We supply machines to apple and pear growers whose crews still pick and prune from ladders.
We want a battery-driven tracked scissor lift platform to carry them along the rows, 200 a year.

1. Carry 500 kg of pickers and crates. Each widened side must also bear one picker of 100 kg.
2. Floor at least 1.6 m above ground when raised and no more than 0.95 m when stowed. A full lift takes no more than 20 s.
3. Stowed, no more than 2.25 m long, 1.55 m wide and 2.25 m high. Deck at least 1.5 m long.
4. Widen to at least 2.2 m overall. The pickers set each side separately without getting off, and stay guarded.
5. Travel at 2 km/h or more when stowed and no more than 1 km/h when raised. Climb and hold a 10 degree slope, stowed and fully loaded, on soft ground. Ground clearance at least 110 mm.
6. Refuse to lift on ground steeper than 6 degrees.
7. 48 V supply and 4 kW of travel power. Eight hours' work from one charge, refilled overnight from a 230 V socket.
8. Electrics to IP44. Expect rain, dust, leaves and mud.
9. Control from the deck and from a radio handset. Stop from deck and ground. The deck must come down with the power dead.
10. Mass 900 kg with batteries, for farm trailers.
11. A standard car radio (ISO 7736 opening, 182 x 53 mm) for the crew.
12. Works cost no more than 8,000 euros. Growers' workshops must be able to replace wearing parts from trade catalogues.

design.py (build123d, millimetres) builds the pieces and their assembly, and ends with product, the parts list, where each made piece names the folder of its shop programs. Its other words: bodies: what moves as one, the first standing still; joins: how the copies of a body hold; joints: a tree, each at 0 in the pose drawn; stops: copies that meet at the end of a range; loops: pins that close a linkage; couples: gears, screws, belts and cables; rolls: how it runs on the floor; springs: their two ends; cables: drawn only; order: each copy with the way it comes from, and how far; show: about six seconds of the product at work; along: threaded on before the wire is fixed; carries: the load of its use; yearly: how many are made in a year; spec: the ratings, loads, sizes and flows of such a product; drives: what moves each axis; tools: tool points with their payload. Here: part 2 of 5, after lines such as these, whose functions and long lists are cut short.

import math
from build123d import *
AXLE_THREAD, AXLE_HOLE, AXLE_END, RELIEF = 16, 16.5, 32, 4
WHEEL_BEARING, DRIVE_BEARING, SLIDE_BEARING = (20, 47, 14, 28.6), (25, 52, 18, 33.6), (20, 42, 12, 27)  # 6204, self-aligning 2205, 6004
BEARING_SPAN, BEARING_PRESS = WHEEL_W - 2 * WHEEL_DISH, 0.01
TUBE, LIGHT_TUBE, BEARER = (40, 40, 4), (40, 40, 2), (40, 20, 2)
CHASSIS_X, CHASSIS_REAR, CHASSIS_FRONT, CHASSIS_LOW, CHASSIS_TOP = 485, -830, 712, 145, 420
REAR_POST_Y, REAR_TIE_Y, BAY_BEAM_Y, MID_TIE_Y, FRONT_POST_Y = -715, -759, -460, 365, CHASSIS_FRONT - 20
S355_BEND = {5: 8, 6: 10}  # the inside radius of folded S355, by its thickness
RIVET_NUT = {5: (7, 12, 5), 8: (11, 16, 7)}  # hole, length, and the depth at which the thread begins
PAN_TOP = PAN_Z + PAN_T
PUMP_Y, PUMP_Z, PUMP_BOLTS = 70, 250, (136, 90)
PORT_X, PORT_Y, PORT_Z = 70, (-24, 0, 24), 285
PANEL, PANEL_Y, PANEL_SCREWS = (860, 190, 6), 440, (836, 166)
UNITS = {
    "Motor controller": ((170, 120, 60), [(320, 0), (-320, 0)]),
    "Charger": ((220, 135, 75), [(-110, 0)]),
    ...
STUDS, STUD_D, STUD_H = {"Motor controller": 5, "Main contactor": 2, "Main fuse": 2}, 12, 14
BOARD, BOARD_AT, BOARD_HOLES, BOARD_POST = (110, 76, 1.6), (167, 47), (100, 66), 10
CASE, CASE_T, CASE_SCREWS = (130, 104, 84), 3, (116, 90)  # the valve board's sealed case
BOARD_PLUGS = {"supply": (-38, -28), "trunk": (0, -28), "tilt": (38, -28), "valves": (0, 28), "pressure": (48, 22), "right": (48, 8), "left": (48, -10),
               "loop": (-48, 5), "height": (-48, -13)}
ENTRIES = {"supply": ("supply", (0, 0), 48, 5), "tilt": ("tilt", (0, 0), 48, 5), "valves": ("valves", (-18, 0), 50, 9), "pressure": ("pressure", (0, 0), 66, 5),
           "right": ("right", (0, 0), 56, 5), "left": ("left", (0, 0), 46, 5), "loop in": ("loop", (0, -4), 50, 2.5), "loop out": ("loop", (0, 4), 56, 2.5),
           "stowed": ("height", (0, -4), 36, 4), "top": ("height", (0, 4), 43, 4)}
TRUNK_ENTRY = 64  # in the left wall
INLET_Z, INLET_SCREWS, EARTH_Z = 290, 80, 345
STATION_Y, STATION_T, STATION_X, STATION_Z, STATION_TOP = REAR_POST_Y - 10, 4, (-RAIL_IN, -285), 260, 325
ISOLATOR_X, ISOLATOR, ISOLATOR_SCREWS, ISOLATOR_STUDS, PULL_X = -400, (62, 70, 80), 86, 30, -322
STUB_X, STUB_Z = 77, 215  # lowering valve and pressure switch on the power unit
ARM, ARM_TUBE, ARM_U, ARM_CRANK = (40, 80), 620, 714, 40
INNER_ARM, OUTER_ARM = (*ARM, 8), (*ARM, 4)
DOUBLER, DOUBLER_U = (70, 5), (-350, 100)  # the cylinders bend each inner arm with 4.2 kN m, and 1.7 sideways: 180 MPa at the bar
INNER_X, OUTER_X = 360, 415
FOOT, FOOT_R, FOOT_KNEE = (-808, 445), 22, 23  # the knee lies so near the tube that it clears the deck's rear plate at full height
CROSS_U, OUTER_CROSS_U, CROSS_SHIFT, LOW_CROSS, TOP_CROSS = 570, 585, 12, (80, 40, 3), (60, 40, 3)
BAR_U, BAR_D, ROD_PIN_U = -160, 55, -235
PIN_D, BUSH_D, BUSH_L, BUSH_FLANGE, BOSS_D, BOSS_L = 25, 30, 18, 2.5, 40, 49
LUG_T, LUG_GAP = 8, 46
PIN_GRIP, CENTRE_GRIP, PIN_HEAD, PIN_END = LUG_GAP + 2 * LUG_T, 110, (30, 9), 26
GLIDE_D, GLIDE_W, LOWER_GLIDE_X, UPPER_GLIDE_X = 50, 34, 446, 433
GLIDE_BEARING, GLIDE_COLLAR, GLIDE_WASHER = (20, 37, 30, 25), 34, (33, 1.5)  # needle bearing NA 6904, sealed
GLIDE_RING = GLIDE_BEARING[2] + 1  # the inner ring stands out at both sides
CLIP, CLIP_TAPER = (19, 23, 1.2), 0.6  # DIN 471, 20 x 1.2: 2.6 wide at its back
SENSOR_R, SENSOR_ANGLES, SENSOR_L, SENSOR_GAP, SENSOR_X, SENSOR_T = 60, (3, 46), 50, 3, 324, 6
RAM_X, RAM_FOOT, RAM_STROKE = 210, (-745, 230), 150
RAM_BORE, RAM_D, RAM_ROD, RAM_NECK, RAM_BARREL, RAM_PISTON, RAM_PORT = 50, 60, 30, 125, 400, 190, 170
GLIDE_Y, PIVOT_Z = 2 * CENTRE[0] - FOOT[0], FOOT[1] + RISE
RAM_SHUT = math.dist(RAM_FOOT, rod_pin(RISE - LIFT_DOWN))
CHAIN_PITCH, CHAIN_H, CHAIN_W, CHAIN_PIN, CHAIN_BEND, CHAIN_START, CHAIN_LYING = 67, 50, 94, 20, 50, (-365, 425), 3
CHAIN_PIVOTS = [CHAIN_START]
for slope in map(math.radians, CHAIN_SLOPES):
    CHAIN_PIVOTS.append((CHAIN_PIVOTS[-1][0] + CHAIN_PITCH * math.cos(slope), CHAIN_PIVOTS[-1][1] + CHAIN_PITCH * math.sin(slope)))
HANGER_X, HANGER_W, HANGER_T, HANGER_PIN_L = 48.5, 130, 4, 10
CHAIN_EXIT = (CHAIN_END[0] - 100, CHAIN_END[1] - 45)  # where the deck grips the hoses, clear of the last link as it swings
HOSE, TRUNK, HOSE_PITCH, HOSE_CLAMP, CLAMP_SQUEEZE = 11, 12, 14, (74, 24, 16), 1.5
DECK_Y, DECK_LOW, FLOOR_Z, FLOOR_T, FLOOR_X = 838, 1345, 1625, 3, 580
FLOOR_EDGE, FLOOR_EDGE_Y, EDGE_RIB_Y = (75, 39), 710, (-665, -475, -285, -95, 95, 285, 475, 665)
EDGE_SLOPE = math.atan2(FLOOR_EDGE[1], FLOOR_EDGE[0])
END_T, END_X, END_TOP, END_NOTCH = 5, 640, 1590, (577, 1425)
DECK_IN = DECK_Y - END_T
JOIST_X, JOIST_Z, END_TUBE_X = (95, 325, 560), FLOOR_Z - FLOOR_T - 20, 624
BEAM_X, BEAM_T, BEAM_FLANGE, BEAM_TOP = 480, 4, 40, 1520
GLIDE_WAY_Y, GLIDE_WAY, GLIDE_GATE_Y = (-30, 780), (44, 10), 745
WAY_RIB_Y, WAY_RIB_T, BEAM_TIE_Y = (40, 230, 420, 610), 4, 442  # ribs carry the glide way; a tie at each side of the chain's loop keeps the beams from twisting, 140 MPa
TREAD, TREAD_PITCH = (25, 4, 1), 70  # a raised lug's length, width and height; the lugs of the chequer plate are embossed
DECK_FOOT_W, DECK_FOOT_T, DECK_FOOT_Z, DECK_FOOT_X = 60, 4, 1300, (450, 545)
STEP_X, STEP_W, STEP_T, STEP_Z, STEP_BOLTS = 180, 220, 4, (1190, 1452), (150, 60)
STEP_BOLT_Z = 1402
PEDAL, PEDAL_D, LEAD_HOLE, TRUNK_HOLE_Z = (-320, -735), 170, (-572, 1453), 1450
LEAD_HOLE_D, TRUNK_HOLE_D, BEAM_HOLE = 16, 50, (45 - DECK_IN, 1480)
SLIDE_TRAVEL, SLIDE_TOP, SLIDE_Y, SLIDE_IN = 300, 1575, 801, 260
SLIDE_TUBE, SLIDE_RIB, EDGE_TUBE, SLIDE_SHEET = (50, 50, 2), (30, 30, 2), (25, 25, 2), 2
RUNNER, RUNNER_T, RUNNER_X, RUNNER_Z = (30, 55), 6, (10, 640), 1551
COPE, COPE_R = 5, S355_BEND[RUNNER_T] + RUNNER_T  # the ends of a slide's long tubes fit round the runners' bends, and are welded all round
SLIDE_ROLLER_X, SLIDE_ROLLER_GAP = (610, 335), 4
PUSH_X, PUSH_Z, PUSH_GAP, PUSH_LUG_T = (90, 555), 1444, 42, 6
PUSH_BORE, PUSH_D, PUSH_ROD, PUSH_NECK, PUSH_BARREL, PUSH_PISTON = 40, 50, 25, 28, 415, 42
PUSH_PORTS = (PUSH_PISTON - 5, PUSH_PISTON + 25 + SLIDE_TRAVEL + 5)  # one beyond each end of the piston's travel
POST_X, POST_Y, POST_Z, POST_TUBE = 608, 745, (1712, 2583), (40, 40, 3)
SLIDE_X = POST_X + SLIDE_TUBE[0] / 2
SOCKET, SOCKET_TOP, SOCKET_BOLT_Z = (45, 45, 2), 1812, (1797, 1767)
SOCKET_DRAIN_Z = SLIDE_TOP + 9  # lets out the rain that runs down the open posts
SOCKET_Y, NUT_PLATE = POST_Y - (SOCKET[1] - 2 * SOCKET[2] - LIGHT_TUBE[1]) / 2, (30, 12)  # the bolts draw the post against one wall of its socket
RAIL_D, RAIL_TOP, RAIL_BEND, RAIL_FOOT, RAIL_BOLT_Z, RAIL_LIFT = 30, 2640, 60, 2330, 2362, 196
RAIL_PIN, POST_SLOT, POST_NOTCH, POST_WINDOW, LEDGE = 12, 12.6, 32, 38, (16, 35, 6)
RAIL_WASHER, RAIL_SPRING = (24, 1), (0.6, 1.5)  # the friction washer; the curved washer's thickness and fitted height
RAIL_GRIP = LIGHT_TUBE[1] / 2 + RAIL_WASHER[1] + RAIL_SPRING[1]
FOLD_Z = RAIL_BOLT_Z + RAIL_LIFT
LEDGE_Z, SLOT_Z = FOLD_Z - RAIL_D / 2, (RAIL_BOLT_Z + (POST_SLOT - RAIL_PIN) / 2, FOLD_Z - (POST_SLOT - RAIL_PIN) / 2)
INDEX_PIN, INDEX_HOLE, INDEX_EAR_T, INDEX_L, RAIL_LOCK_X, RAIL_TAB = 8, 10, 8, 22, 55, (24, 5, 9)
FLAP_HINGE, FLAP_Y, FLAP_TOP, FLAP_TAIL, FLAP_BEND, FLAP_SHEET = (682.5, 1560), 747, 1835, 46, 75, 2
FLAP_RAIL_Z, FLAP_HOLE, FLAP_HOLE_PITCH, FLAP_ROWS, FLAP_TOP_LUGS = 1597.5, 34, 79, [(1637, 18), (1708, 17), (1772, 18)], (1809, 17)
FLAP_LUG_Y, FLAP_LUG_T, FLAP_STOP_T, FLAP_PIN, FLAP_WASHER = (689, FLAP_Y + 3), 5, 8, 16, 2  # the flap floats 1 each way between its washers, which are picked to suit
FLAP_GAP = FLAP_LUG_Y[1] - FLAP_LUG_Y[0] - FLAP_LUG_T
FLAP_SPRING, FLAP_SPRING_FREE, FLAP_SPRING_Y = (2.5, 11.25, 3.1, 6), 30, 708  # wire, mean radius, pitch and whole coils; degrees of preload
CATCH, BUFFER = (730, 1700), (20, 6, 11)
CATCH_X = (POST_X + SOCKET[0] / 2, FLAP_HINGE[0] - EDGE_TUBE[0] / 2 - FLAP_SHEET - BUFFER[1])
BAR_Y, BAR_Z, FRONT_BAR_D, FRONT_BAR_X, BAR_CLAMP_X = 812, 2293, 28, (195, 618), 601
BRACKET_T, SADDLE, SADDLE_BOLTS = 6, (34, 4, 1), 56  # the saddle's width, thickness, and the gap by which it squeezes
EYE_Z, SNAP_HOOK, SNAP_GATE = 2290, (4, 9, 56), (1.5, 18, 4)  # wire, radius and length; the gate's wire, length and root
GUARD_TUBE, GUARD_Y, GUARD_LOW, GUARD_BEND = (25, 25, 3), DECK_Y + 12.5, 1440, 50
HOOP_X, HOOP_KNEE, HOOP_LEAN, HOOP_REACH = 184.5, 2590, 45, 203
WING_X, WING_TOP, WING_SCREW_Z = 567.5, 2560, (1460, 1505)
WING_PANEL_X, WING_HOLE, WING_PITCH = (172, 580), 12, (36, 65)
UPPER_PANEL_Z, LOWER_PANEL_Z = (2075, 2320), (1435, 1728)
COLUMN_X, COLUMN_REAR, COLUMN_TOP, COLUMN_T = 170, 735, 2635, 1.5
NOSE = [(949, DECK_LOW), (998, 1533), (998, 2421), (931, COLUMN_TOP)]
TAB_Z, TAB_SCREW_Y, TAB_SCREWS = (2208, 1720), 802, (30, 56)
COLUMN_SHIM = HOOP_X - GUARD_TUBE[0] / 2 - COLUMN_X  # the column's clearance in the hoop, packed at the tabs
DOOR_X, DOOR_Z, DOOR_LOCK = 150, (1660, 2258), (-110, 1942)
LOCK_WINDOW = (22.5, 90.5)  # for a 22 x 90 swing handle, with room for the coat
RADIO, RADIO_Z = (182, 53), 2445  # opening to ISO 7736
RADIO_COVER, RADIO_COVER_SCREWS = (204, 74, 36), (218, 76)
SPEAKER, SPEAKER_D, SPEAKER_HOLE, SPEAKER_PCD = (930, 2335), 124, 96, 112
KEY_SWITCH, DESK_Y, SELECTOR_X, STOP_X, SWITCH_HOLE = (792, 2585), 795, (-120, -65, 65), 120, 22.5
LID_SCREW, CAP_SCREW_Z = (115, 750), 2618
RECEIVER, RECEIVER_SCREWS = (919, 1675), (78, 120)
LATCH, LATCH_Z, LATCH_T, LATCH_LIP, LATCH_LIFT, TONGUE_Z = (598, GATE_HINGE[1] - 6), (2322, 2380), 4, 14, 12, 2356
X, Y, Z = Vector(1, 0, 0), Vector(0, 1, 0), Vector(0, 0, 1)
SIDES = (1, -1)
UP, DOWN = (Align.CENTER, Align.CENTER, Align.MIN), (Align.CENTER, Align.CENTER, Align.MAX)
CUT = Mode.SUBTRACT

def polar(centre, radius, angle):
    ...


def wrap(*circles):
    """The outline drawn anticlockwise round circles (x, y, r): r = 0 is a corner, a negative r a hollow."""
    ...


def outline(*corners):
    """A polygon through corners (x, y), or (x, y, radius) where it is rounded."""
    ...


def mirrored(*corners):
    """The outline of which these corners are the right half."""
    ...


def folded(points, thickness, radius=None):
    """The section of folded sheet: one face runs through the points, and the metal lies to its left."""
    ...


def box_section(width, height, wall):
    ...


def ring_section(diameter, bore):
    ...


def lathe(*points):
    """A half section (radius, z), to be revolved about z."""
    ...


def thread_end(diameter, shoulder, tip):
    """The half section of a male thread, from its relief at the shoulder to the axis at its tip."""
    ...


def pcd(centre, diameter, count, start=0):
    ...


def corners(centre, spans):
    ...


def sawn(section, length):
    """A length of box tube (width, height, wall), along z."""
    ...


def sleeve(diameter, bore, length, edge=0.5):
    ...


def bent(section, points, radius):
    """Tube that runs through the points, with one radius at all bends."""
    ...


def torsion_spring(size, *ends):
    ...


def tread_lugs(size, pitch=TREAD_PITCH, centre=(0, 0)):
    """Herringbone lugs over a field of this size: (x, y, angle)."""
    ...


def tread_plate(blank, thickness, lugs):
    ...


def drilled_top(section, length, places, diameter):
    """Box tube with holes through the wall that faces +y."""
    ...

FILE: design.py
def make_power_unit():
    axis = PUMP_Z - PAN_TOP
    with BuildPart() as unit:
        Box(PUMP_BOLTS[0] + 16, PUMP_BOLTS[1] + 20, 5, align=UP)
        Box(110, 110, axis + 45, align=UP)  # manifold, with the gear pump inside
        with BuildSketch(Plane.XZ.offset(55)):
            with Locations((0, axis)):
                Circle(72)
        extrude(amount=250)  # tank
        with BuildSketch(Plane.XZ.offset(-55)):
            with Locations((0, axis)):
                Circle(57)
        extrude(amount=-200)  # motor
        with Locations([(0, y, axis + 45) for y in (-36, 0, 36)]):
            Box(44, 32, 38, align=UP)  # valves for the lift and the two slides
        with Locations([Plane.YZ * Pos(y, axis + 64) for y in (-36, 0, 36)]):
            Cylinder(15, 104)  # their coils
        with Locations((0, 190, axis + 50)):
            Box(50, 60, 40, align=UP)  # motor contactor
        with Locations([(0, y, PORT_Z - PAN_TOP) for y in PORT_Y]):
            with Locations((0, 0, -22)):
                Box(2 * PORT_X + 16, 16, 16)
            with Locations([(s * PORT_X, 0) for s in SIDES]):
                Cylinder(7, 16, align=DOWN)  # G1/4 elbows; on each side from the rear: lift, slide in, slide out
        with Locations((0, -75, axis + 65)):
            Cylinder(16, 22, align=UP)  # filler
        with Locations(Plane.YZ * Pos(0, STUB_Z - PAN_TOP)):
            Cylinder(12, 2 * STUB_X)  # on the left the lowering valve, on the right the pressure switch
        with GridLocations(*PUMP_BOLTS, 2, 2):
            Cylinder(3.3, 5, align=UP, mode=CUT)
    return unit.part


def unit_screws(name):
    size, places = UNITS[name]
    return [(x, y + s * (size[1] / 2 + 7)) for x, y in places for s in SIDES]


UNIT_SCREWS = [p for name in UNITS for p in unit_screws(name)]


def make_electrical_panel():
    with BuildPart() as panel:
        with BuildSketch():
            RectangleRounded(*PANEL[:2], 5)
            with GridLocations(*PANEL_SCREWS, 2, 2):
                Circle(3.3, mode=CUT)
            with Locations(UNIT_SCREWS):
                Circle(2, mode=CUT)  # M4
            with Locations(corners(BOARD_AT, BOARD_HOLES)):
                Circle(1.5, mode=CUT)  # M3
        extrude(amount=PANEL[2])
    return panel.part


def cased_unit(name, fins=0):
    """A bought case with a foot at each side, power studs or cooling fins on top."""
    (length, width, height), studs = UNITS[name][0], STUDS.get(name)
    with BuildPart() as unit:
        Box(length, width, height, align=UP)
        Box(min(length, 30), width + 26, 3, align=UP)
        with Locations([(0, s * (width / 2 + 7)) for s in SIDES]):
            Cylinder(2.25, 3, align=UP, mode=CUT)
        with Locations((0, 0, height)):
            if studs:
                with GridLocations(length / studs, 0, studs, 1):
                    Cylinder(STUD_D / 2, STUD_H, align=UP)
            if fins:
                with GridLocations(0, width / fins, 1, fins):
                    Box(length, 6, 10, align=DOWN, mode=CUT)
    return unit.part


def make_motor_controller():
    return cased_unit("Motor controller")


def make_charger():
    return cased_unit("Charger", fins=9)


def make_main_contactor():
    return cased_unit("Main contactor")


def make_main_fuse():
    return cased_unit("Main fuse")


def make_converter():
    return cased_unit("Converter", fins=4)


def make_tilt_switch():
    return cased_unit("Tilt switch")


def make_stud_boot():
    bore = (STUD_D - 0.8) / 2  # stretched by 7% on its stud
    with BuildPart() as boot:
        revolve(lathe((bore, 0), (9, 0), (9, STUD_H + 2), (7, STUD_H + 10), (5, STUD_H + 10), (bore, STUD_H)))
    return boot.part


def make_board_case():
    (length, width, height), t = CASE, CASE_T
    with BuildPart() as case:
        with BuildSketch():
            RectangleRounded(length, width, 6)
        extrude(amount=height)
        with BuildSketch(Plane.XY.offset(t)):
            RectangleRounded(length - 2 * t, width - 2 * t, 3)
        extrude(amount=height, mode=CUT)
        with Locations((0, 0, height)), GridLocations(*CASE_SCREWS, 2, 2):
            Cylinder(4.5, 14, align=DOWN)
            Cylinder(2, 12, align=DOWN, mode=CUT)  # M4
        with GridLocations(*BOARD_HOLES, 2, 2):
            Cylinder(1.6, t, align=UP, mode=CUT)
        for plug, shift, z, d in ENTRIES.values():  # elastic membranes grip the leads
            with Locations(Plane.XZ * Pos(BOARD_PLUGS[plug][0] + shift[0], z, width / 2)):
                Cylinder(d / 2, t, align=DOWN, mode=CUT)
        with Locations(Plane.YZ * Pos(BOARD_PLUGS["trunk"][1], TRUNK_ENTRY, -length / 2)):
            Cylinder(TRUNK / 2, t, align=UP, mode=CUT)
    return case.part


def make_case_lid():
    with BuildPart() as lid:
        with BuildSketch():
            RectangleRounded(*CASE[:2], 6)
            with GridLocations(*CASE_SCREWS, 2, 2):
                Circle(2.25, mode=CUT)
        extrude(amount=CASE_T)
    return lid.part


def make_valve_board():
    with BuildPart() as board:
        with BuildSketch():
            RectangleRounded(*BOARD[:2], 3)
            with GridLocations(*BOARD_HOLES, 2, 2):
                Circle(1.6, mode=CUT)
        extrude(amount=BOARD[2])
    return board.part


def make_board_pillar():
    with BuildPart() as pillar:
        with BuildSketch():
            RegularPolygon(2.75, 6, major_radius=False)
        extrude(amount=BOARD_POST)
        Cylinder(1.5, CASE_T + 5, align=DOWN)
        with Locations((0, 0, BOARD_POST)):
            Cylinder(1.5, 7, align=DOWN, mode=CUT)
    return pillar.part


def make_charge_inlet():
    with BuildPart() as inlet:
        Box(30, 96, 3, align=UP)
        Box(38, 62, 45, align=UP)
        with Locations(Plane.YZ * Pos(0, 24)):
            Cylinder(16, 50)  # socket with its cap
        with GridLocations(0, INLET_SCREWS, 1, 2):
            Cylinder(2.75, 3, align=UP, mode=CUT)
    return inlet.part


def make_earth_stud():
    with BuildPart() as stud:
        Cylinder(6, 2, align=UP)
        Cylinder(3, 12, align=UP)
    return stud.part


def make_station_plate():
    (left, right), low = STATION_X, CHASSIS_LOW + TUBE[1]
    with BuildPart() as plate:
        with BuildSketch():
            add(outline((left, low), (right, low), (right, STATION_TOP, 25), (left, STATION_TOP)))
            with Locations((ISOLATOR_X, STATION_Z)):
                Rectangle(ISOLATOR[0] + 1, ISOLATOR[1] + 1, mode=CUT)
                with GridLocations(0, ISOLATOR_SCREWS, 1, 2):
                    Circle(2.5, mode=CUT)  # M5
            with Locations((PULL_X, STATION_Z)):
                Circle(SWITCH_HOLE / 2, mode=CUT)
        extrude(amount=STATION_T)
    return plate.part


def make_battery_switch():
    with BuildPart() as switch:
        Box(ISOLATOR[0] + 8, ISOLATOR_SCREWS + 14, 3, align=UP)
        Box(*ISOLATOR, align=DOWN)
        revolve(lathe((0, 0), (8, 0), (8, 22), (22, 26), (22, 40, 9), (0, 40)))
        with Locations((0, 0, -ISOLATOR[2])), GridLocations(0, ISOLATOR_STUDS, 1, 2):
            Cylinder(STUD_D / 2, STUD_H, align=DOWN)
        with GridLocations(0, ISOLATOR_SCREWS, 1, 2):
            Cylinder(2.75, 3, align=UP, mode=CUT)
    return switch.part


def make_lowering_pull():
    with BuildPart() as pull:
        add(panel_switch((14.5, 5), (4, 5), (4, 32), (0, 32)))
        with Locations((0, 0, 32)):
            Cylinder(7, 60, rotation=(90, 0, 0))
    return pull.part


SENSORS = [polar(FOOT, SENSOR_R, math.radians(angle)) for angle in SENSOR_ANGLES]


def make_sensor_bracket():
    with BuildPart() as bracket:
        with BuildSketch():
            add(wrap((REAR_TIE_Y - 14, CHASSIS_TOP, 0), (REAR_TIE_Y + 14, CHASSIS_TOP, 0), *[(*spot, 13) for spot in SENSORS]))
            with Locations(SENSORS):
                Circle(6, mode=CUT)  # M12 x 1
        extrude(amount=SENSOR_T)
    return bracket.part


def make_height_switch():
    with BuildPart() as switch:
        revolve(lathe((0, 0), (6, 0), (6, 12 - SENSOR_L), (5, 12 - SENSOR_L), (5, -SENSOR_L), (0, -SENSOR_L)))
    return switch.part


# ==== Scissor

def arm_tube(section, holes):
    with BuildPart() as arm:
        extrude(box_section(*section), amount=ARM_TUBE, both=True)
        for u, diameter in holes:
            with Locations(Plane.YZ * Pos(0, u)):
                Cylinder(diameter / 2, ARM[0], mode=CUT)
    return arm.part


def make_inner_arm():
    return arm_tube(INNER_ARM, [(0, BOSS_D + 0.25), (BAR_U, BAR_D + 0.25)])


def make_outer_arm():
    return arm_tube(OUTER_ARM, [(0, BOSS_D + 0.25)])


def make_arm_doubler():
    (low, high), half = DOUBLER_U, DOUBLER[0] / 2
    with BuildPart() as doubler:
        with BuildSketch():
            add(outline((low, -10, 8), (low + 70, -half, 60), (high - 70, -half, 60), (high, -10, 8), (high, 10, 8), (high - 70, half, 60), (low + 70, half, 60), (low, 10, 8)))
            Circle(BOSS_D / 2 + DOUBLER[1], mode=CUT)  # the boss's weld fills this ring
            with Locations((BAR_U, 0)):
                Circle((BAR_D + 0.3) / 2, mode=CUT)
        extrude(amount=DOUBLER[1])
    return doubler.part


def make_arm_foot():
    """The cranked end of an arm, about its pivot."""
    u, v, half = ARM_TUBE - ARM_U, -ARM_CRANK, ARM[1] / 2
    with BuildPart() as foot:
        with BuildSketch():
            add(wrap((u, v - half, 0), (u + FOOT_KNEE, v - half + 20, 20), (0, 0, FOOT_R), (u + 12, v + half + 15, -15), (u, v + half, 0)))
            Circle(BUSH_D / 2, mode=CUT)
        extrude(amount=ARM[0])
    return foot.part


def make_arm_boss():
    return sleeve(BOSS_D, BUSH_D, BOSS_L)


def make_inner_low_cross():
    return sawn(LOW_CROSS, 2 * INNER_X - ARM[0])


def make_inner_top_cross():
    return sawn(TOP_CROSS, 2 * INNER_X - ARM[0])


def make_outer_cross():
    return sawn(TOP_CROSS, 2 * OUTER_X - ARM[0])


def make_ram_bar():
    with BuildPart() as bar:
        Cylinder(BAR_D / 2, 2 * (INNER_X + DOUBLER[1] + 2.5) + ARM[0])
    return bar.part


def make_rod_lug():
    with BuildPart() as lug:
        with BuildSketch():
            add(wrap((0, 0, BAR_D / 2 + 10), (ROD_PIN_U - BAR_U, 0, 25)))
            Circle((BAR_D + 0.3) / 2, mode=CUT)
            with Locations((ROD_PIN_U - BAR_U, 0)):
                Circle((PIN_D + 0.3) / 2, mode=CUT)
        extrude(amount=LUG_T)
    return lug.part


def glide_axle(reach):
    """A stub axle that is welded into an arm's foot; its roller begins `reach` from the arm's side."""
    seat, collar, journal, end = (BUSH_D - 0.1) / 2, GLIDE_COLLAR / 2, (GLIDE_BEARING[0] - 0.02) / 2, reach - 0.5 + GLIDE_RING + GLIDE_WASHER[1]
    with BuildPart() as stub:
        revolve(lathe((0, -ARM[0]), (seat - 1, -ARM[0]), (seat, 1 - ARM[0]), (seat, 0), (collar, 0), (collar, reach - 0.5), (journal, reach - 0.5),
                      (journal, end + 0.1), (CLIP[0] / 2, end + 0.1), (CLIP[0] / 2, end + 1.4), (journal, end + 1.4), (journal, end + 2.5), (journal - 0.5, end + 3), (0, end + 3)))
    return stub.part


def make_lower_axle():
    return glide_axle(LOWER_GLIDE_X - OUTER_X - ARM[0] / 2)


def make_upper_axle():
    return glide_axle(UPPER_GLIDE_X - INNER_X - ARM[0] / 2)


def make_glide_roller():
    r, seat, lip = GLIDE_D / 2, (GLIDE_BEARING[1] - 0.1) / 2, GLIDE_WASHER[0] / 2 + 0.75
    with BuildPart() as roller:
        revolve(lathe((seat + 0.5, 0), (r - 1, 0), (r, 1), (r, GLIDE_W - 1), (r - 1, GLIDE_W), (lip, GLIDE_W), (lip, GLIDE_BEARING[2]), (seat, GLIDE_BEARING[2]), (seat, 0.5)))
    return roller.part


def make_glide_ring():
    return make_washer(GLIDE_BEARING[0], GLIDE_BEARING[3], GLIDE_RING)


def make_circlip():
    with BuildPart() as clip:
        with BuildSketch():
            with Locations((-CLIP_TAPER, 0)):
                Circle(CLIP[1] / 2)
            Circle(CLIP[0] / 2, mode=CUT)
            Rectangle(CLIP[1], 2, align=(Align.MIN, Align.CENTER), mode=CUT)
        extrude(amount=CLIP[2])
    return clip.part


def make_bush():
    r, bore = (BUSH_D + 0.07) / 2, (PIN_D + 0.15) / 2  # the press closes the bore by 0.06
    with BuildPart() as bush:
        revolve(lathe((bore, -BUSH_L), (r - 0.5, -BUSH_L), (r, 1 - BUSH_L), (r, 0), (19, 0), (19, BUSH_FLANGE), (bore + 0.5, BUSH_FLANGE), (bore, BUSH_FLANGE - 0.5)))
    return bush.part


def shoulder_pin(grip):
    r, end = (PIN_D - 0.05) / 2, -grip - PIN_END
    with BuildPart() as pin:
        with BuildSketch():
            RegularPolygon(PIN_HEAD[0] / 2, 6, major_radius=False)
        extrude(amount=PIN_HEAD[1])
        revolve(lathe((0, 0), (r, 0), (r, 1.5 - grip), (r - 1, 0.5 - grip), *thread_end(AXLE_THREAD, 0.5 - grip, end)))
    return pin.part


def make_pivot_pin():
    return shoulder_pin(PIN_GRIP)


def make_centre_pin():
    return shoulder_pin(CENTRE_GRIP + 0.5)


def barrel(bore, diameter, rod, neck, length, chamber, eye, ports, port_way):
    """A welded cylinder's barrel along z, from its eye (diameter, width, hole) across x."""
    with BuildPart() as body:
        with Locations((0, 0, eye[0] / 2 - 4)):
            Cylinder(eye[1] / 2 - 2, neck - eye[0] / 2 + 4, align=UP)
        revolve(lathe((0, neck), (diameter / 2, neck), (diameter / 2, length - 3), (diameter / 2 - 3, length), (0, length)))
        Cylinder(eye[0] / 2, eye[1], rotation=(0, 90, 0))
        with Locations([Plane((0, 0, z), z_dir=port_way) for z in ports]):
            Cylinder(9, diameter / 2 + 5, align=UP)  # G1/4
        Cylinder(eye[2] / 2, eye[1], rotation=(0, 90, 0), mode=CUT)
        revolve(lathe((0, chamber[0]), (bore / 2, chamber[0]), (bore / 2, chamber[1]), (rod / 2 + 0.03, chamber[1]), (rod / 2 + 0.03, length), (0, length)), mode=CUT)
    return body.part


def piston_rod(bore, rod, length, eye):
    with BuildPart() as ram:
        revolve(lathe((0, -length), (bore / 2 - 0.03, -length), (bore / 2 - 0.03, 25 - length), (rod / 2, 25 - length), (rod / 2, 0), (0, 0)))
        Cylinder(eye[0] / 2, eye[1], rotation=(0, 90, 0))
        Cylinder(eye[2] / 2, eye[1], rotation=(0, 90, 0), mode=CUT)
    return ram.part


RAM_EYE, PUSH_EYE = (46, LUG_GAP - 1, PIN_D + 0.05), (34, PUSH_GAP, 12.1)


def make_lift_barrel():
    return barrel(RAM_BORE, RAM_D, RAM_ROD, RAM_NECK, RAM_BARREL, (RAM_PISTON, RAM_PISTON + 25 + RAM_STROKE), RAM_EYE, [RAM_PORT], -Y)


def make_lift_rod():
    return piston_rod(RAM_BORE, RAM_ROD, RAM_SHUT - RAM_PISTON, RAM_EYE)


def chain_link(end_x):
    """A link of the drag chain: outer cheeks at its own pivot, inner cheeks at the next, a bar above and below."""
    half, r = CHAIN_W / 2, CHAIN_H / 2
    with BuildPart() as link:
        with BuildSketch(Plane.XY.offset(half - 4.7)):
            add(wrap((0, 0, r), (CHAIN_PITCH - r - 1, -r, 0), (CHAIN_PITCH - r - 1, r, 0)))
            Circle(CHAIN_PIN / 2, mode=CUT)
        extrude(amount=4.7)
        with BuildSketch(Plane.XY.offset(half - 10)):
            add(wrap((CHAIN_PITCH, 0, r), (r + 1, r, 0), (r + 1, -r, 0)))
        extrude(amount=end_x)
        with Locations((CHAIN_PITCH, 0, half - 9)):
            Cylinder((CHAIN_PIN + 0.4) / 2, end_x, align=UP, mode=CUT)
        with Locations((CHAIN_PITCH / 2, 0, half - 10)):
            Box(CHAIN_PITCH - CHAIN_H - 2, CHAIN_H, 10, align=UP)
        mirror(about=Plane.XY)
        with Locations([(CHAIN_PITCH / 2, s * (r - 2)) for s in SIDES]):
            Box(42, 4, CHAIN_W - 20)
    return link.part


def make_chain_link():
    return chain_link(5)


def make_chain_end_link():
    return chain_link(10)


def make_chain_foot():
    """The fixed end, with the links that never leave the tray."""
    half, r = CHAIN_W / 2, CHAIN_H / 2
    with BuildPart() as foot:
        with BuildSketch(Plane.XY.offset(half - 10)):
            add(wrap((0, 0, r), (-100, r, 0), (-100, -r, 0)))
        extrude(amount=5)
        with Locations((0, 0, half - 9)):
            Cylinder((CHAIN_PIN + 0.4) / 2, 5, align=UP, mode=CUT)
        with Locations([(k * CHAIN_PITCH, 0) for k in range(CHAIN_LYING)]):
            add(Pos(Z=half - 7) * make_washer(CHAIN_PIN + 0.4, CHAIN_PIN + 10, 4))
        mirror(about=Plane.XY)
        with Locations([(k * CHAIN_PITCH, 0) for k in range(CHAIN_LYING)]):
            add(make_chain_link())
        with Locations((-CHAIN_H, 0)):  # the frame that takes the strain-relief insert
            Box(HOSE_CLAMP[2], CHAIN_H, HOSE_CLAMP[0])
            Box(*HOSE_CLAMP[::-1], mode=CUT)
        with Locations((-75, 2 - r)):
            Box(50, 4, CHAIN_W - 20)
        with Locations([Plane.XZ * Pos(-80, s * 20, r - 2) for s in SIDES]):
            Cylinder(2.75, 4, mode=CUT)
    return foot.part


def make_chain_pin():
    with BuildPart() as pin:
        Cylinder((CHAIN_PIN + 0.06) / 2, 9, align=UP)
    return pin.part


def make_chain_hanger():
    height = FLOOR_Z - FLOOR_T - CHAIN_PIVOTS[-1][1]
    with BuildPart() as hanger:
        with BuildSketch():
            add(wrap((0, 0, 22), (HANGER_W / 2, height, 0), (-HANGER_W / 2, height, 0)))
            Circle(3.3, mode=CUT)
        extrude(amount=HANGER_T)
    return hanger.part


def make_hanger_pin():
    with BuildPart() as pin:
        extrude(ring_section(CHAIN_PIN, 6), amount=HANGER_PIN_L)  # M6
    return pin.part


def make_hose_clamp():
    with BuildPart() as block:
        with BuildSketch():
            Rectangle(HOSE_CLAMP[0] + CLAMP_SQUEEZE, HOSE_CLAMP[1] + CLAMP_SQUEEZE)
            Circle(TRUNK / 2, mode=CUT)
            with Locations([(s * k * HOSE_PITCH, 0) for s in SIDES for k in (1, 2)]):
                Circle(HOSE / 2, mode=CUT)
        extrude(amount=HOSE_CLAMP[2] / 2, both=True)
    return block.part


def make_hose_bracket():
    half, top = HOSE_CLAMP[0] / 2 + 10, FLOOR_Z - FLOOR_T - CHAIN_EXIT[1]
    with BuildPart() as bracket:
        with BuildSketch():
            add(mirrored((half, -HOSE_CLAMP[1] / 2 - 8, 5), (half, top)))
            Rectangle(*HOSE_CLAMP[:2], mode=CUT)
        extrude(amount=HANGER_T)
    return bracket.part


# ==== Deck

STEP_HOLES = corners((STEP_X, STEP_BOLT_Z), STEP_BOLTS)
WING_SCREWS = [(s * WING_X, z) for s in SIDES for z in WING_SCREW_Z]


def end_plate(holes):
    with BuildPart() as plate:
        with BuildSketch():
            add(mirrored((END_NOTCH[0], DECK_LOW, 4), (*END_NOTCH, 45), (END_X, END_NOTCH[1], 6), (END_X, END_TOP, 4)))
            with Locations([(s * SLIDE_ROLLER_X[0], RUNNER_Z + 0.5) for s in SIDES]):
                Circle(6.1, mode=CUT)
            for place, diameter in holes:
                with Locations(place):
                    Circle(diameter / 2, mode=CUT)
        extrude(amount=END_T)
    return plate.part


def make_rear_plate():
    return end_plate([(p, 11) for p in STEP_HOLES] + [(LEAD_HOLE, LEAD_HOLE_D)])


def make_front_deck_plate():
    return end_plate([((0, TRUNK_HOLE_Z), TRUNK_HOLE_D)] + [(p, 6.6) for p in WING_SCREWS])


def make_side_beam():
    height = BEAM_TOP - DECK_LOW
    with BuildPart() as beam:
        extrude(Plane.XZ * folded([(-BEAM_FLANGE, 0), (0, 0), (0, height), (-BEAM_FLANGE, height)], BEAM_T), amount=DECK_IN, both=True)
        with Locations(Plane.YZ * Pos(0, PUSH_Z - DECK_LOW)):
            Cylinder(33, BEAM_T, align=DOWN, mode=CUT)
        with Locations([Plane.YZ * Pos(s * BEAM_HOLE[0], BEAM_HOLE[1] - DECK_LOW) for s in SIDES]):
            Cylinder(LEAD_HOLE_D / 2, BEAM_T, align=DOWN, mode=CUT)  # for the foot switch's lead
        with Locations([(-BEAM_FLANGE, s * GLIDE_GATE_Y) for s in SIDES]):
            Box(2 * (UPPER_GLIDE_X + GLIDE_W + 4.5 - BEAM_X + BEAM_FLANGE), GLIDE_D + 6, BEAM_T, align=UP, mode=CUT)  # the roller comes in here
    return beam.part


def make_glide_way():
    with BuildPart() as way:
        Box(GLIDE_WAY[0], GLIDE_WAY_Y[1] - GLIDE_WAY_Y[0], GLIDE_WAY[1], align=UP)
    return way.part


def make_way_rib():
    height, reach = BEAM_TOP - BEAM_T - PIVOT_Z - GLIDE_D / 2 - GLIDE_WAY[1], BEAM_FLANGE - BEAM_T
    with BuildPart() as rib:
        extrude(outline((0, 0), (0, height - 6), (-6, height), (-reach, height), (-GLIDE_WAY[0] + 2, 0)), amount=WAY_RIB_T / 2, both=True)
    return rib.part


def make_beam_tie():
    return sawn(LIGHT_TUBE, 2 * (BEAM_X - BEAM_T))


def make_deck_lug():
    back = -DECK_IN - FOOT[0]
    with BuildPart() as lug:
        with BuildSketch():
            add(wrap((back, -24, 0), (0, 0, 24), (back + 12, 100, 0), (back, 100, 0)))
            Circle((PIN_D + 0.3) / 2, mode=CUT)
        extrude(amount=LUG_T)
    return lug.part


def make_deck_foot():
    with BuildPart() as sole:
        Box(DECK_FOOT_X[1] - DECK_FOOT_X[0], DECK_FOOT_W, DECK_FOOT_T, align=UP)
    return sole.part


def make_foot_gusset():
    (inner, outer), beam, under = (s * (DECK_FOOT_X[1] - DECK_FOOT_X[0]) / 2 for s in (-1, 1)), BEAM_X - sum(DECK_FOOT_X) / 2, DECK_LOW - DECK_FOOT_Z
    with BuildPart() as gusset:
        with BuildSketch():
            add(outline((inner, DECK_FOOT_T), (outer, DECK_FOOT_T), (outer, 22), (beam + 12, 82), (beam, 82), (beam, under), (inner, under)))
        extrude(amount=DECK_FOOT_T)
    return gusset.part


def make_end_tube():
    return sawn(LIGHT_TUBE, 2 * END_TUBE_X)


def make_joist():
    return sawn(LIGHT_TUBE, 2 * (DECK_IN - 40))


def make_edge_rib():
    """It stands on the outer joist's side and bears the folded edge of the floor."""
    (reach, drop), top = FLOOR_EDGE, -FLOOR_T / math.cos(EDGE_SLOPE)
    end = reach - 15
    with BuildPart() as rib:
        extrude(outline((0, top), (0, -drop), (end, -drop), (end, top - end * math.tan(EDGE_SLOPE))), amount=FLOOR_T / 2, both=True)
    return rib.part


PEDAL_SCREWS = [(PEDAL[0] + s * (PEDAL_D / 2 + 9), PEDAL[1]) for s in SIDES]


DECK_FLOOR = (2 * FLOOR_X, 2 * DECK_IN)
# The floor stays plain under the gate's pads, the foot switch and the column
DECK_LUGS = [(x, y, angle) for x, y, angle in tread_lugs((DECK_FLOOR[0] - 40, DECK_FLOOR[1] - 100))
             if math.dist((x, y), PEDAL) > PEDAL_D / 2 + 45 and (abs(x) > COLUMN_X + 20 or y < COLUMN_REAR - 20)]


def make_deck_floor():
    with BuildSketch() as blank:
        Rectangle(*DECK_FLOOR)
        with Locations(PEDAL_SCREWS):
            Circle(RIVET_NUT[5][0] / 2, mode=CUT)
    size = (math.hypot(*FLOOR_EDGE), 2 * FLOOR_EDGE_Y)
    edge = tread_plate(Rectangle(*size), FLOOR_T, tread_lugs(size, TREAD_PITCH / 2))
    flat = tread_plate(blank.sketch, FLOOR_T, DECK_LUGS)
    with BuildPart() as floor:
        add(flat)
        add([Rot(Z=turn) * Pos(FLOOR_X, 0, FLOOR_T) * Rot(Y=math.degrees(EDGE_SLOPE)) * Pos(size[0] / 2, 0, -FLOOR_T) * edge for turn in (0, 180)])
        with Locations(*corners((0, 0), (2 * FLOOR_X, size[1]))):
            Cylinder(3, 4 * FLOOR_T, mode=CUT)  # reliefs at the ends of the folds
    return floor.part


def make_push_anchor():
    reach, top = JOIST_X[0] - PUSH_X[0], JOIST_Z - 20 - PUSH_Z
    with BuildPart() as anchor:
        with BuildSketch():
            add(wrap((0, 0, 20), (reach + 45, top - 20, 0), (reach + 45, top + 30, 0), (reach + 20, top + 30, 0), (reach + 20, top, 0), (reach - 20, top, 0)))
            Circle(6.15, mode=CUT)
        extrude(amount=PUSH_LUG_T)
    return anchor.part


def roller_stud(threaded):
    r, gap = (SLIDE_BEARING[0] + BEARING_PRESS) / 2, SLIDE_ROLLER_GAP
    tail = [(0, -END_T - 13), (4.5, -END_T - 13), (6, -END_T - 11.5), (6, 0)] if threaded else [(0, 0)]  # M12, plain where it bears in the plate
    with BuildPart() as stud:
        revolve(lathe(*tail, (13, 0), (13, gap), (r, gap), (r, gap + SLIDE_BEARING[2] - 0.5), (r - 0.5, gap + SLIDE_BEARING[2]), (0, gap + SLIDE_BEARING[2])))
    return stud.part


def make_roller_stud():
    return roller_stud(True)


def make_roller_post():
    return roller_stud(False)


def make_step():
    half, (low, top) = STEP_W / 2, (z - STEP_BOLT_Z for z in STEP_Z)
    with BuildPart() as step:
        extrude(Pos(Z=low) * folded([(-half, 130), (-half, 0), (half, 0), (half, 130)], STEP_T), amount=top - low)
        extrude(Plane.YZ * outline((0, low), (124, low, 3), (124, low + 22), (62, low + 85), (62, top - 25), (38, top), (0, top)), amount=half, both=True, mode=Mode.INTERSECT)
        with Locations((0, 0, low)):
            Box(STEP_W, 4 * STEP_T + 4, -45 - low, align=UP, mode=CUT)
        with Locations([Plane.XZ * Pos(*p) for p in corners((0, 0), STEP_BOLTS)]):
            Cylinder(5.5, 2 * STEP_T, mode=CUT)
    return step.part


STEP_TREAD = (STEP_W - 2 * STEP_T, 108)
STEP_LUGS = tread_lugs([side - 30 for side in STEP_TREAD], TREAD_PITCH / 2)


def make_step_tread():
    return tread_plate(Rectangle(*STEP_TREAD), STEP_T, STEP_LUGS)


def make_foot_switch():
    r = PEDAL_D / 2
    with BuildPart() as pedal:
        revolve(lathe((0, 0), (r, 0), (r, 16, 8), (52, 46, 70), (0, 46)))
        Box(PEDAL_D + 34, 22, 3, align=UP)
        with GridLocations(PEDAL_D + 18, 0, 2, 1):
            Cylinder(2.75, 3, align=UP, mode=CUT)
    return pedal.part


def make_grommet(hole, wall):
    r = hole / 2
    with BuildPart() as grommet:
        revolve(lathe((r - 3, -2), (r, -2), (r + 1.2, 0), (r, 0), (r, wall), (r + 3, wall), (r + 3, wall + 2), (r - 3, wall + 2)))
    return grommet.part


# ==== Side slides, flaps and rails

def runner_offset(section):
    """The height of the runners' middle over that of a tube which lies flush with the slide's top."""
    return RUNNER_Z - (SLIDE_TOP - section[1] / 2)


def coped(section):
    """A box tube between the two runners of a slide, along z."""
    with BuildPart() as tube:
        extrude(box_section(*section), amount=SLIDE_Y + COPE, both=True)
        with BuildSketch(Plane.YZ):
            with Locations([(runner_offset(section), e * (SLIDE_Y + RUNNER[0])) for e in SIDES]):
                RectangleRounded(RUNNER[1], 2 * RUNNER[0], COPE_R)
        extrude(amount=section[0], both=True, mode=CUT)
    return tube.part


def make_slide_beam():
    return coped(SLIDE_TUBE)


def make_slide_back():
    return coped(SLIDE_RIB)


def make_slide_rib():
    return sawn(SLIDE_RIB, SLIDE_X - SLIDE_TUBE[0] - SLIDE_IN - SLIDE_RIB[0])


def make_slide_edge():
    return sawn(EDGE_TUBE, 2 * (FLAP_LUG_Y[0] - 25))


def make_slide_runner():
    depth, half = RUNNER[0], RUNNER[1] / 2
    with BuildPart() as runner:
        extrude(folded([(depth, half), (0, half), (0, -half), (depth, -half)], RUNNER_T, S355_BEND[RUNNER_T]), amount=(RUNNER_X[1] - RUNNER_X[0]) / 2, both=True)
    return runner.part


SLIDE_FLOOR = (SLIDE_X - SLIDE_IN - 4, 2 * (POST_Y - 30))
SLIDE_LUGS = tread_lugs(SLIDE_FLOOR)


def make_slide_floor():
    return tread_plate(Rectangle(*SLIDE_FLOOR), SLIDE_SHEET, SLIDE_LUGS)


def make_push_bracket():
    top, x = SLIDE_TOP - SLIDE_TUBE[1] - PUSH_Z, POST_X - PUSH_X[1]
    with BuildPart() as bracket:
        with BuildSketch():
            add(wrap((0, 0, 20), (x - 18, 20, 40), (x + 22, top, 0), (x - 20, top, 0), (x - 40, 40, -20)))
            Circle(6.15, mode=CUT)
        extrude(amount=PUSH_LUG_T)
    return bracket.part

def make_push_barrel():
    return barrel(PUSH_BORE, PUSH_D, PUSH_ROD, PUSH_NECK, PUSH_BARREL, (PUSH_PISTON, PUSH_PISTON + 25 + SLIDE_TRAVEL), PUSH_EYE, PUSH_PORTS, X)


def make_push_rod():
    return piston_rod(PUSH_BORE, PUSH_ROD, PUSH_X[1] - PUSH_X[0] - PUSH_PISTON, PUSH_EYE)


def make_flap_lug():
    back, half = SLIDE_X - FLAP_HINGE[0], EDGE_TUBE[0] / 2
    with BuildPart() as lug:
        with BuildSketch():
            add(wrap((back, -32, 0), (back + 12, -32, 0), (0, 0, half), (back, half, 0)))
            Circle(6.15, mode=CUT)
        extrude(amount=FLAP_LUG_T)
    return lug.part


def make_flap_stop():
    with BuildPart() as stop:
        Box(30, FLAP_LUG_Y[1] - FLAP_LUG_Y[0] + FLAP_LUG_T, FLAP_STOP_T, align=UP)
    return stop.part


def make_post_socket():
    return drilled_top(SOCKET, SOCKET_TOP - SLIDE_TOP, [z - SLIDE_TOP for z in (*SOCKET_BOLT_Z, SOCKET_DRAIN_Z)], 9)


def make_rail_post():
    low, top = POST_Z
    with BuildPart() as post:
        extrude(box_section(*POST_TUBE), amount=top - low)
        with Locations([Plane.XZ * Pos(0, z - low) for z in SOCKET_BOLT_Z]):
            Cylinder(4.5, POST_TUBE[1], mode=CUT)
        with BuildSketch(Plane.XZ):
            with Locations((0, sum(SLOT_Z) / 2 - low)):
                SlotCenterToCenter(SLOT_Z[1] - SLOT_Z[0], POST_SLOT, rotation=90)
        extrude(amount=POST_TUBE[1], both=True, mode=CUT)
        with BuildSketch(Plane.YZ):  # the notch that the rail's leg swings out through
            with Locations((0, top - low)):
                RectangleRounded(POST_NOTCH, 2 * (top - LEDGE_Z), 3)
        extrude(amount=POST_TUBE[0], mode=CUT)
        with BuildSketch(Plane.YZ):  # the window for its tail
            with Locations((0, FOLD_Z - POST_WINDOW / 2 - low)):
                SlotCenterToCenter(POST_WINDOW, POST_NOTCH, rotation=90)
        extrude(amount=-POST_TUBE[0], mode=CUT)
    return post.part


def make_rail_ledge():
    """A wedge nearly as wide as the post, which leads the rail's 3.9 kN into its corners."""
    reach, width, nose = LEDGE
    with BuildPart() as ledge:
        extrude(Plane.XZ * outline((-reach / 2, 0), (-reach / 2, -nose - reach), (reach / 2, -nose), (reach / 2, 0)), amount=width / 2, both=True)
    return ledge.part


def index_ear(reach, root):
    with BuildPart() as ear:
        with BuildSketch():
            add(wrap((-reach, -root, 0), (0, 0, 14), (-reach, root, 0)))
            Circle(6, mode=CUT)  # M12 x 1.5
        extrude(amount=INDEX_EAR_T / 2, both=True)
    return ear.part


def make_rail_ear():
    return index_ear(RAIL_LOCK_X - RAIL_WASHER[0] / 2 - 1, 24)


def make_flap_ear():
    return index_ear(FLAP_HINGE[0] - CATCH_X[0], 20)


def make_rail_tab():
    height, thickness, offset = RAIL_TAB
    root = math.sqrt((RAIL_D / 2) ** 2 - offset ** 2) - RAIL_LOCK_X
    with BuildPart() as tab:
        with BuildSketch():
            add(wrap((root, -height / 2, 0), (0, 0, height / 2), (root, height / 2, 0)))
            Circle(INDEX_HOLE / 2, mode=CUT)
        extrude(amount=thickness / 2, both=True)
    return tab.part


def make_index_bolt():
    r = INDEX_PIN / 2 + 0.03
    with BuildPart() as body:
        with BuildSketch():
            RegularPolygon(8.5, 6, major_radius=False)
        extrude(amount=6)
        revolve(lathe((0, -INDEX_EAR_T), (6, -INDEX_EAR_T), (6, 0), (7, 0), (7, INDEX_L), (0, INDEX_L)))
        revolve(lathe((0, -INDEX_EAR_T), (r, -INDEX_EAR_T), (r, 2), (5.5, 2), (5.5, 6 + LATCH_LIFT), (r, 6 + LATCH_LIFT), (r, INDEX_L), (0, INDEX_L)), mode=CUT)
    return body.part


def make_index_bolt_pin():
    r, tip = INDEX_PIN / 2, -INDEX_EAR_T - LATCH_LIFT
    with BuildPart() as pin:
        revolve(lathe((0, tip), (r - 1, tip), (r, tip + 1), (r, 2), (5.4, 2), (5.4, 6), (r, 6), (r, INDEX_L + 1), (7, INDEX_L + 1), (7, INDEX_L + 7), (11, INDEX_L + 9), (11, INDEX_L + 15, 3), (0, INDEX_L + 15)))
    return pin.part


def make_post_nut_plate():
    with BuildPart() as plate:
        with BuildSketch():
            Rectangle(NUT_PLATE[0], SOCKET_TOP - POST_Z[0], align=(Align.CENTER, Align.MIN))
            with Locations([(0, z - POST_Z[0]) for z in SOCKET_BOLT_Z]):
                Circle(4, mode=CUT)  # M8
        extrude(amount=NUT_PLATE[1])
    return plate.part


def make_rail_pin():
    with BuildPart() as tube:  # a sleeve that its bolt is drawn tight on
        extrude(ring_section(RAIL_PIN, RAIL_PIN - 3), amount=RAIL_GRIP, both=True)
    return tube.part


def make_rail_spring():
    (thickness, height), r = RAIL_SPRING, RAIL_WASHER[0] / 2
    with BuildPart() as washer:  # its rim is drawn into the friction washer that it presses on
        with BuildSketch(Plane.XZ):
            with BuildLine():
                ThreePointArc((-r, -0.2), (0, height - thickness), (r, -0.2))
                ThreePointArc((-r, thickness - 0.2), (0, height), (r, thickness - 0.2))
                for s in SIDES:
                    Line((s * r, -0.2), (s * r, thickness - 0.2))
            make_face()
        extrude(amount=r, both=True)
        extrude(ring_section(2 * r - 0.5, RAIL_PIN + 0.5), amount=height + 1, both=True, mode=Mode.INTERSECT)
    return washer.part


TOP_RAIL_PATH = [(-POST_Y, 0, 0), (-POST_Y, 0, RAIL_TOP - RAIL_FOOT), (POST_Y, 0, RAIL_TOP - RAIL_FOOT), (POST_Y, 0, 0)]


def make_top_rail():
    with BuildPart() as rail:
        add(bent(ring_section(RAIL_D, RAIL_D - 4), TOP_RAIL_PATH, RAIL_BEND))
        with Locations(Plane.YZ * Pos(0, RAIL_BOLT_Z - RAIL_FOOT)):
            Cylinder((RAIL_PIN + 0.25) / 2, 2 * POST_Y + 2 * RAIL_D, mode=CUT)
        with Locations([Plane((s * POST_Y, 0, RAIL_BOLT_Z + RAIL_LOCK_X - RAIL_FOOT), z_dir=s * X) for s in SIDES]):
            Cylinder(INDEX_HOLE / 2, RAIL_D, align=UP, mode=CUT)
    return rail.part


def make_bar_bracket():
    side, reach = LIGHT_TUBE[0] / 2 + BRACKET_T, BAR_Y + FRONT_BAR_D / 2 + BRACKET_T - POST_Y
    with BuildPart() as bracket:
        extrude(folded([(side, -10), (side, reach), (BAR_CLAMP_X - POST_X - SADDLE[0] / 2, reach)], BRACKET_T, S355_BEND[BRACKET_T]), amount=SADDLE_BOLTS / 2 + 10, both=True)
        with Locations([Plane.XZ * Pos(BAR_CLAMP_X - POST_X, s * SADDLE_BOLTS / 2, -reach) for s in SIDES]):
            Cylinder(4.5, BRACKET_T, align=UP, mode=CUT)
    return bracket.part


def make_front_bar():
    with BuildPart() as bar:
        extrude(ring_section(FRONT_BAR_D, FRONT_BAR_D - 4), amount=FRONT_BAR_X[1] - FRONT_BAR_X[0] - 8)
    return bar.part


def make_bar_plug():
    r = FRONT_BAR_D / 2
    with BuildPart() as plug:
        revolve(lathe((0, -14), (r - 3, -14), (r - 1.97, -12), (r - 1.97, 0), (r, 0), (r, 8, 7), (0, 8)))
    return plug.part


def make_saddle():
    (width, thickness, gap), r, ear = SADDLE, FRONT_BAR_D / 2, SADDLE_BOLTS / 2 + 10
    with BuildPart() as saddle:
        with BuildSketch(Plane.XZ):
            add(mirrored((ear, r - gap), (ear, r - gap - thickness), (r + thickness, r - gap - thickness), (r + thickness, 0)))
            Circle(r + thickness)
            Circle(r, mode=CUT)
            Rectangle(2 * r, 2 * r, align=(Align.CENTER, Align.MIN), mode=CUT)
            with Locations((0, r - gap)):
                Rectangle(2 * ear, r, align=(Align.CENTER, Align.MIN), mode=CUT)
        extrude(amount=width / 2, both=True)
        with GridLocations(SADDLE_BOLTS, 0, 2, 1):
            Cylinder(4.5, r, align=UP, mode=CUT)
    return saddle.part


def make_strap_eye():
    with BuildPart() as eye:
        with BuildSketch():
            add(wrap((0, -13, 0), (13, 0, 12), (0, 13, 0)))
            with Locations((13, 0)):
                Circle(6, mode=CUT)
        extrude(amount=4)
    return eye.part


def make_snap_hook():
    """It hangs by the middle of its upper bow."""
    wire, radius, length = SNAP_HOOK
    with BuildPart() as hook:
        with BuildSketch(Plane.YZ.shift_origin((0, 0, -length / 2)), mode=Mode.PRIVATE) as loop:
            SlotOverall(length, 2 * radius, rotation=90)
        path = loop.sketch.wire()
        sweep(Plane(path @ 0, z_dir=path % 0) * Face(Wire.make_circle(wire / 2)), path)
        with Locations((0, -radius, -radius - 2)):
            Box(2 * wire, 2 * wire, SNAP_GATE[1], align=DOWN, mode=CUT)
            Cylinder(SNAP_GATE[0] / 2, sum(SNAP_GATE[1:]), align=DOWN, mode=CUT)
    return hook.part


def make_snap_gate():
    with BuildPart() as gate:
        with Locations((0, -SNAP_HOOK[1], -SNAP_HOOK[1] - 2)):
            Cylinder(SNAP_GATE[0] / 2, sum(SNAP_GATE[1:]), align=DOWN)
    return gate.part


# A flap is drawn about its hinge: x along it, z up the folded flap, y outward
FLAP_PATH = [(s * (FLAP_Y - 12.5), 0, z) for s, z in ((-1, -FLAP_TAIL), (-1, FLAP_TOP - FLAP_HINGE[1] - 12.5), (1, FLAP_TOP - FLAP_HINGE[1] - 12.5), (1, -FLAP_TAIL))]


def make_flap_frame():
    with BuildPart() as frame:
        add(bent(box_section(*EDGE_TUBE), FLAP_PATH, FLAP_BEND))
        Cylinder((FLAP_PIN + 0.25) / 2, 2 * FLAP_Y + 2, rotation=(0, 90, 0), mode=CUT)
        with Locations([Plane((s * (FLAP_Y - 5), 0, CATCH[1] - FLAP_HINGE[1]), z_dir=s * X) for s in SIDES]):
            Cylinder(INDEX_HOLE / 2, 6, align=UP, mode=CUT)
    return frame.part


def make_flap_rail():
    return sawn(EDGE_TUBE, 2 * (FLAP_Y - EDGE_TUBE[0]))


# The spring's first leg lies under the flap's stop; the second is hooked over its rail
FLAP_SPRING_ENDS = (90, 115, (40,), (20.4, (0, 33.7, 0), (-12, 0, 0)))


def make_flap_spring():
    return torsion_spring(FLAP_SPRING, *FLAP_SPRING_ENDS)


FLAP_LUGS = [(FLAP_HOLE_PITCH * (k - (count - 2) / 2), z - FLAP_HINGE[1], 45 * (-1) ** (k + row)) for row, (z, count) in enumerate([*FLAP_ROWS, FLAP_TOP_LUGS]) for k in range(count - 1)]


def make_flap_sheet():
    with BuildSketch() as blank:
        add(mirrored((FLAP_Y - 5, FLAP_RAIL_Z - 8 - FLAP_HINGE[1]), (FLAP_Y - 5, FLAP_TOP - 5 - FLAP_HINGE[1], FLAP_BEND + 7.5)))
        for z, count in FLAP_ROWS:
            with Locations((0, z - FLAP_HINGE[1])), GridLocations(FLAP_HOLE_PITCH, 0, count, 1):
                Circle(FLAP_HOLE / 2, mode=CUT)
    return tread_plate(blank.sketch, FLAP_SHEET, FLAP_LUGS)


def make_flap_sleeve():
    with BuildPart() as tube:
        extrude(ring_section(FLAP_PIN, FLAP_PIN - 3), amount=(FLAP_GAP - 0.5) / 2, both=True)  # its bolt is drawn tight on it
    return tube.part


def make_catch_boss():
    with BuildPart() as boss:
        Cylinder(8, CATCH_X[1] - CATCH_X[0], align=DOWN)
        Cylinder(2.5, BUFFER[2] + 4, align=DOWN, mode=CUT)  # M5
    return boss.part


def make_flap_buffer():
    with BuildPart() as buffer:
        Cylinder(BUFFER[0] / 2, BUFFER[1], align=UP)
        Cylinder(2.5, BUFFER[2], align=DOWN)
    return buffer.part


# ==== Front guards and column

HOOP_TOP = HOOP_KNEE + HOOP_REACH / math.tan(math.radians(HOOP_LEAN))
HOOP_LEG = [(0, GUARD_LOW), (0, HOOP_KNEE), (HOOP_REACH, HOOP_TOP)]
HOOP_PATH = [(-HOOP_X, y, z - GUARD_LOW) for y, z in HOOP_LEG] + [(HOOP_X, y, z - GUARD_LOW) for y, z in HOOP_LEG[::-1]]
WING_PATH = [(WING_X, 0, 0), (WING_X, 0, WING_TOP - GUARD_LOW), (HOOP_X + 12.5, 0, WING_TOP - GUARD_LOW)]


def make_grab_hoop():
    return bent(box_section(*GUARD_TUBE), HOOP_PATH, GUARD_BEND)


def make_wing_guard():
    with BuildPart() as guard:
        add(bent(box_section(*GUARD_TUBE), WING_PATH, GUARD_BEND))
        with Locations([Plane.XZ * Pos(WING_X, z - GUARD_LOW) for z in WING_SCREW_Z]):
            Cylinder(3, GUARD_TUBE[1], mode=CUT)  # M6
    return guard.part


def wing_panel(low, top):
    with BuildPart() as panel:
        with BuildSketch():
            with Locations((0, (low - top) / 2)):
                RectangleRounded(WING_PANEL_X[1] - WING_PANEL_X[0], top - low, 3)
            for row in range(4):
                with Locations((0, -24 - row * WING_PITCH[1])), GridLocations(WING_PITCH[0], 0, 9 + row % 2, 1):
                    Circle(WING_HOLE / 2, mode=CUT)
        extrude(amount=2)
    return panel.part


def make_upper_wing_panel():
    return wing_panel(*UPPER_PANEL_Z)


def make_lower_wing_panel():
    return wing_panel(*LOWER_PANEL_Z)


def tab_plate(thickness):
    with BuildPart() as tab:
        with BuildSketch():
            add(outline((-27, -45, 4), (DECK_Y - TAB_SCREW_Y, -45), (DECK_Y - TAB_SCREW_Y, 45), (-27, 45, 4)))
            with GridLocations(*TAB_SCREWS, 2, 2):
                Circle(3.3, mode=CUT)
        extrude(amount=thickness)
    return tab.part


def make_column_tab():
    return tab_plate(4)


def make_column_shim():
    return tab_plate(COLUMN_SHIM)


TAB_HOLES = [hole for z in TAB_Z for hole in corners((TAB_SCREW_Y, z), TAB_SCREWS)]


def make_column_back():
    depth, height, t = DECK_Y - COLUMN_REAR, COLUMN_TOP - FLOOR_Z, COLUMN_T
    with BuildPart() as back:
        extrude(folded([(-COLUMN_X, depth), (-COLUMN_X, 0), (COLUMN_X, 0), (COLUMN_X, depth)], t), amount=height - 2 * t)
        extrude(Plane.YZ * folded([(28, height), (0, height), (0, height - 20)], t), amount=COLUMN_X - 2 * t - 3, both=True)
        with BuildSketch(Plane.XZ):
            with Locations((0, sum(DOOR_Z) / 2 - FLOOR_Z)):
                RectangleRounded(2 * DOOR_X, DOOR_Z[1] - DOOR_Z[0], 3)
            with Locations((0, RADIO_Z - FLOOR_Z)):
                Rectangle(*RADIO)
                with GridLocations(*RADIO_COVER_SCREWS, 2, 2):
                    Circle(1.6)
        extrude(amount=-t, mode=CUT)
        with BuildSketch(Plane.YZ):
            with Locations([(y - COLUMN_REAR, z - FLOOR_Z) for y, z in TAB_HOLES]):
                Circle(4.35)  # clinch nuts M6
            with Locations((KEY_SWITCH[0] - COLUMN_REAR, KEY_SWITCH[1] - FLOOR_Z)):
                Circle(SWITCH_HOLE / 2)
        extrude(amount=COLUMN_X, both=True, mode=CUT)
        with Locations([(s * LID_SCREW[0], LID_SCREW[1] - COLUMN_REAR, height) for s in SIDES]):
            Cylinder(1.6, t, align=DOWN, mode=CUT)
    return back.part


RECEIVER_HOLES = [(RECEIVER[0] + s * RECEIVER_SCREWS[0] / 2, RECEIVER[1] + k * RECEIVER_SCREWS[1]) for s in SIDES for k in (-1, 0, 1)]


def column_cheek(holes):
    with BuildPart() as cheek:
        with BuildSketch():
            add(outline((DECK_Y, DECK_LOW), *NOSE, (DECK_Y, COLUMN_TOP)))
            with Locations(SPEAKER):
                Circle(SPEAKER_HOLE / 2, mode=CUT)
            with Locations(pcd(SPEAKER, SPEAKER_PCD, 3, 90)):
                Circle(1.6, mode=CUT)
            for hole in holes:
                with Locations(hole):
                    Circle(2.25, mode=CUT)
        extrude(amount=COLUMN_T)
    return cheek.part


def make_right_cheek():
    return column_cheek(RECEIVER_HOLES)


def make_left_cheek():
    return column_cheek([])


def on_brow(z, out=0):
    """The point at height z on the nose's upper facet, or `out` in front of it."""
    way = (Vector(NOSE[3]) - Vector(NOSE[2])).normalized()
    point = Vector(NOSE[2]) + way * ((z - NOSE[2][1]) / way.Y) + way.cross(Z) * out
    return point.X, point.Y


BROW = Vector(0, NOSE[3][1] - NOSE[2][1], NOSE[2][0] - NOSE[3][0]).normalized()
CAP_SCREWS = [Plane((s * LID_SCREW[0], *on_brow(CAP_SCREW_Z)), X, BROW) for s in SIDES]


def make_column_nose():
    with BuildPart() as nose:
        extrude(Plane.YZ * folded(NOSE, COLUMN_T), amount=COLUMN_X - COLUMN_T, both=True)
        with Locations(CAP_SCREWS):
            Cylinder(1.6, 10, mode=CUT)
    return nose.part


def make_column_lid():
    t, rear, front = COLUMN_T, COLUMN_REAR - DESK_Y, NOSE[3][0] - 1 - DESK_Y
    with BuildPart() as lid:
        with Locations((0, (rear + front) / 2)):
            Box(2 * COLUMN_X, front - rear, t, align=UP)
        extrude(Plane.XZ.offset(-rear - 2) * folded([(-COLUMN_X - t, -18), (-COLUMN_X - t, 0), (COLUMN_X + t, 0), (COLUMN_X + t, -18)], t), amount=COLUMN_REAR + 6 - DECK_Y)
        extrude(Plane.YZ * folded([(rear - t, -18), (rear - t, 0), (0, 0)], t), amount=COLUMN_X - 2, both=True)
        with Locations([(x, 0) for x in (0, STOP_X, *SELECTOR_X)]):
            Cylinder(SWITCH_HOLE / 2, t, align=UP, mode=CUT)
        with Locations([(s * LID_SCREW[0], LID_SCREW[1] - DESK_Y) for s in SIDES]):
            Cylinder(2.4, t, align=UP, mode=CUT)
    return lid.part


CAP_TOP, CAP_X = 2695, 166


def make_column_cap():
    with BuildPart() as cap:
        extrude(Plane.YZ * folded([on_brow(2604, 2), on_brow(2662, 2), (888, CAP_TOP), (850, CAP_TOP)], 2), amount=CAP_X, both=True)
        with Locations(CAP_SCREWS):
            Cylinder(2.4, 10, mode=CUT)
    return cap.part


def make_cap_ear():
    low = COLUMN_TOP + COLUMN_T
    with BuildPart() as ear:
        extrude(outline((800, low), (on_brow(low, 3)[0], low), on_brow(2664, 3) + (6,), (884, CAP_TOP + 6, 25), (828, CAP_TOP + 6, 35)), amount=2)
    return ear.part


def make_column_door():
    with BuildPart() as door:
        with BuildSketch():
            RectangleRounded(2 * DOOR_X - 4, DOOR_Z[1] - DOOR_Z[0] - 4, 2)
            with Locations((DOOR_LOCK[0], DOOR_LOCK[1] - sum(DOOR_Z) / 2)):
                Rectangle(*LOCK_WINDOW, mode=CUT)
        extrude(amount=COLUMN_T)
    return door.part
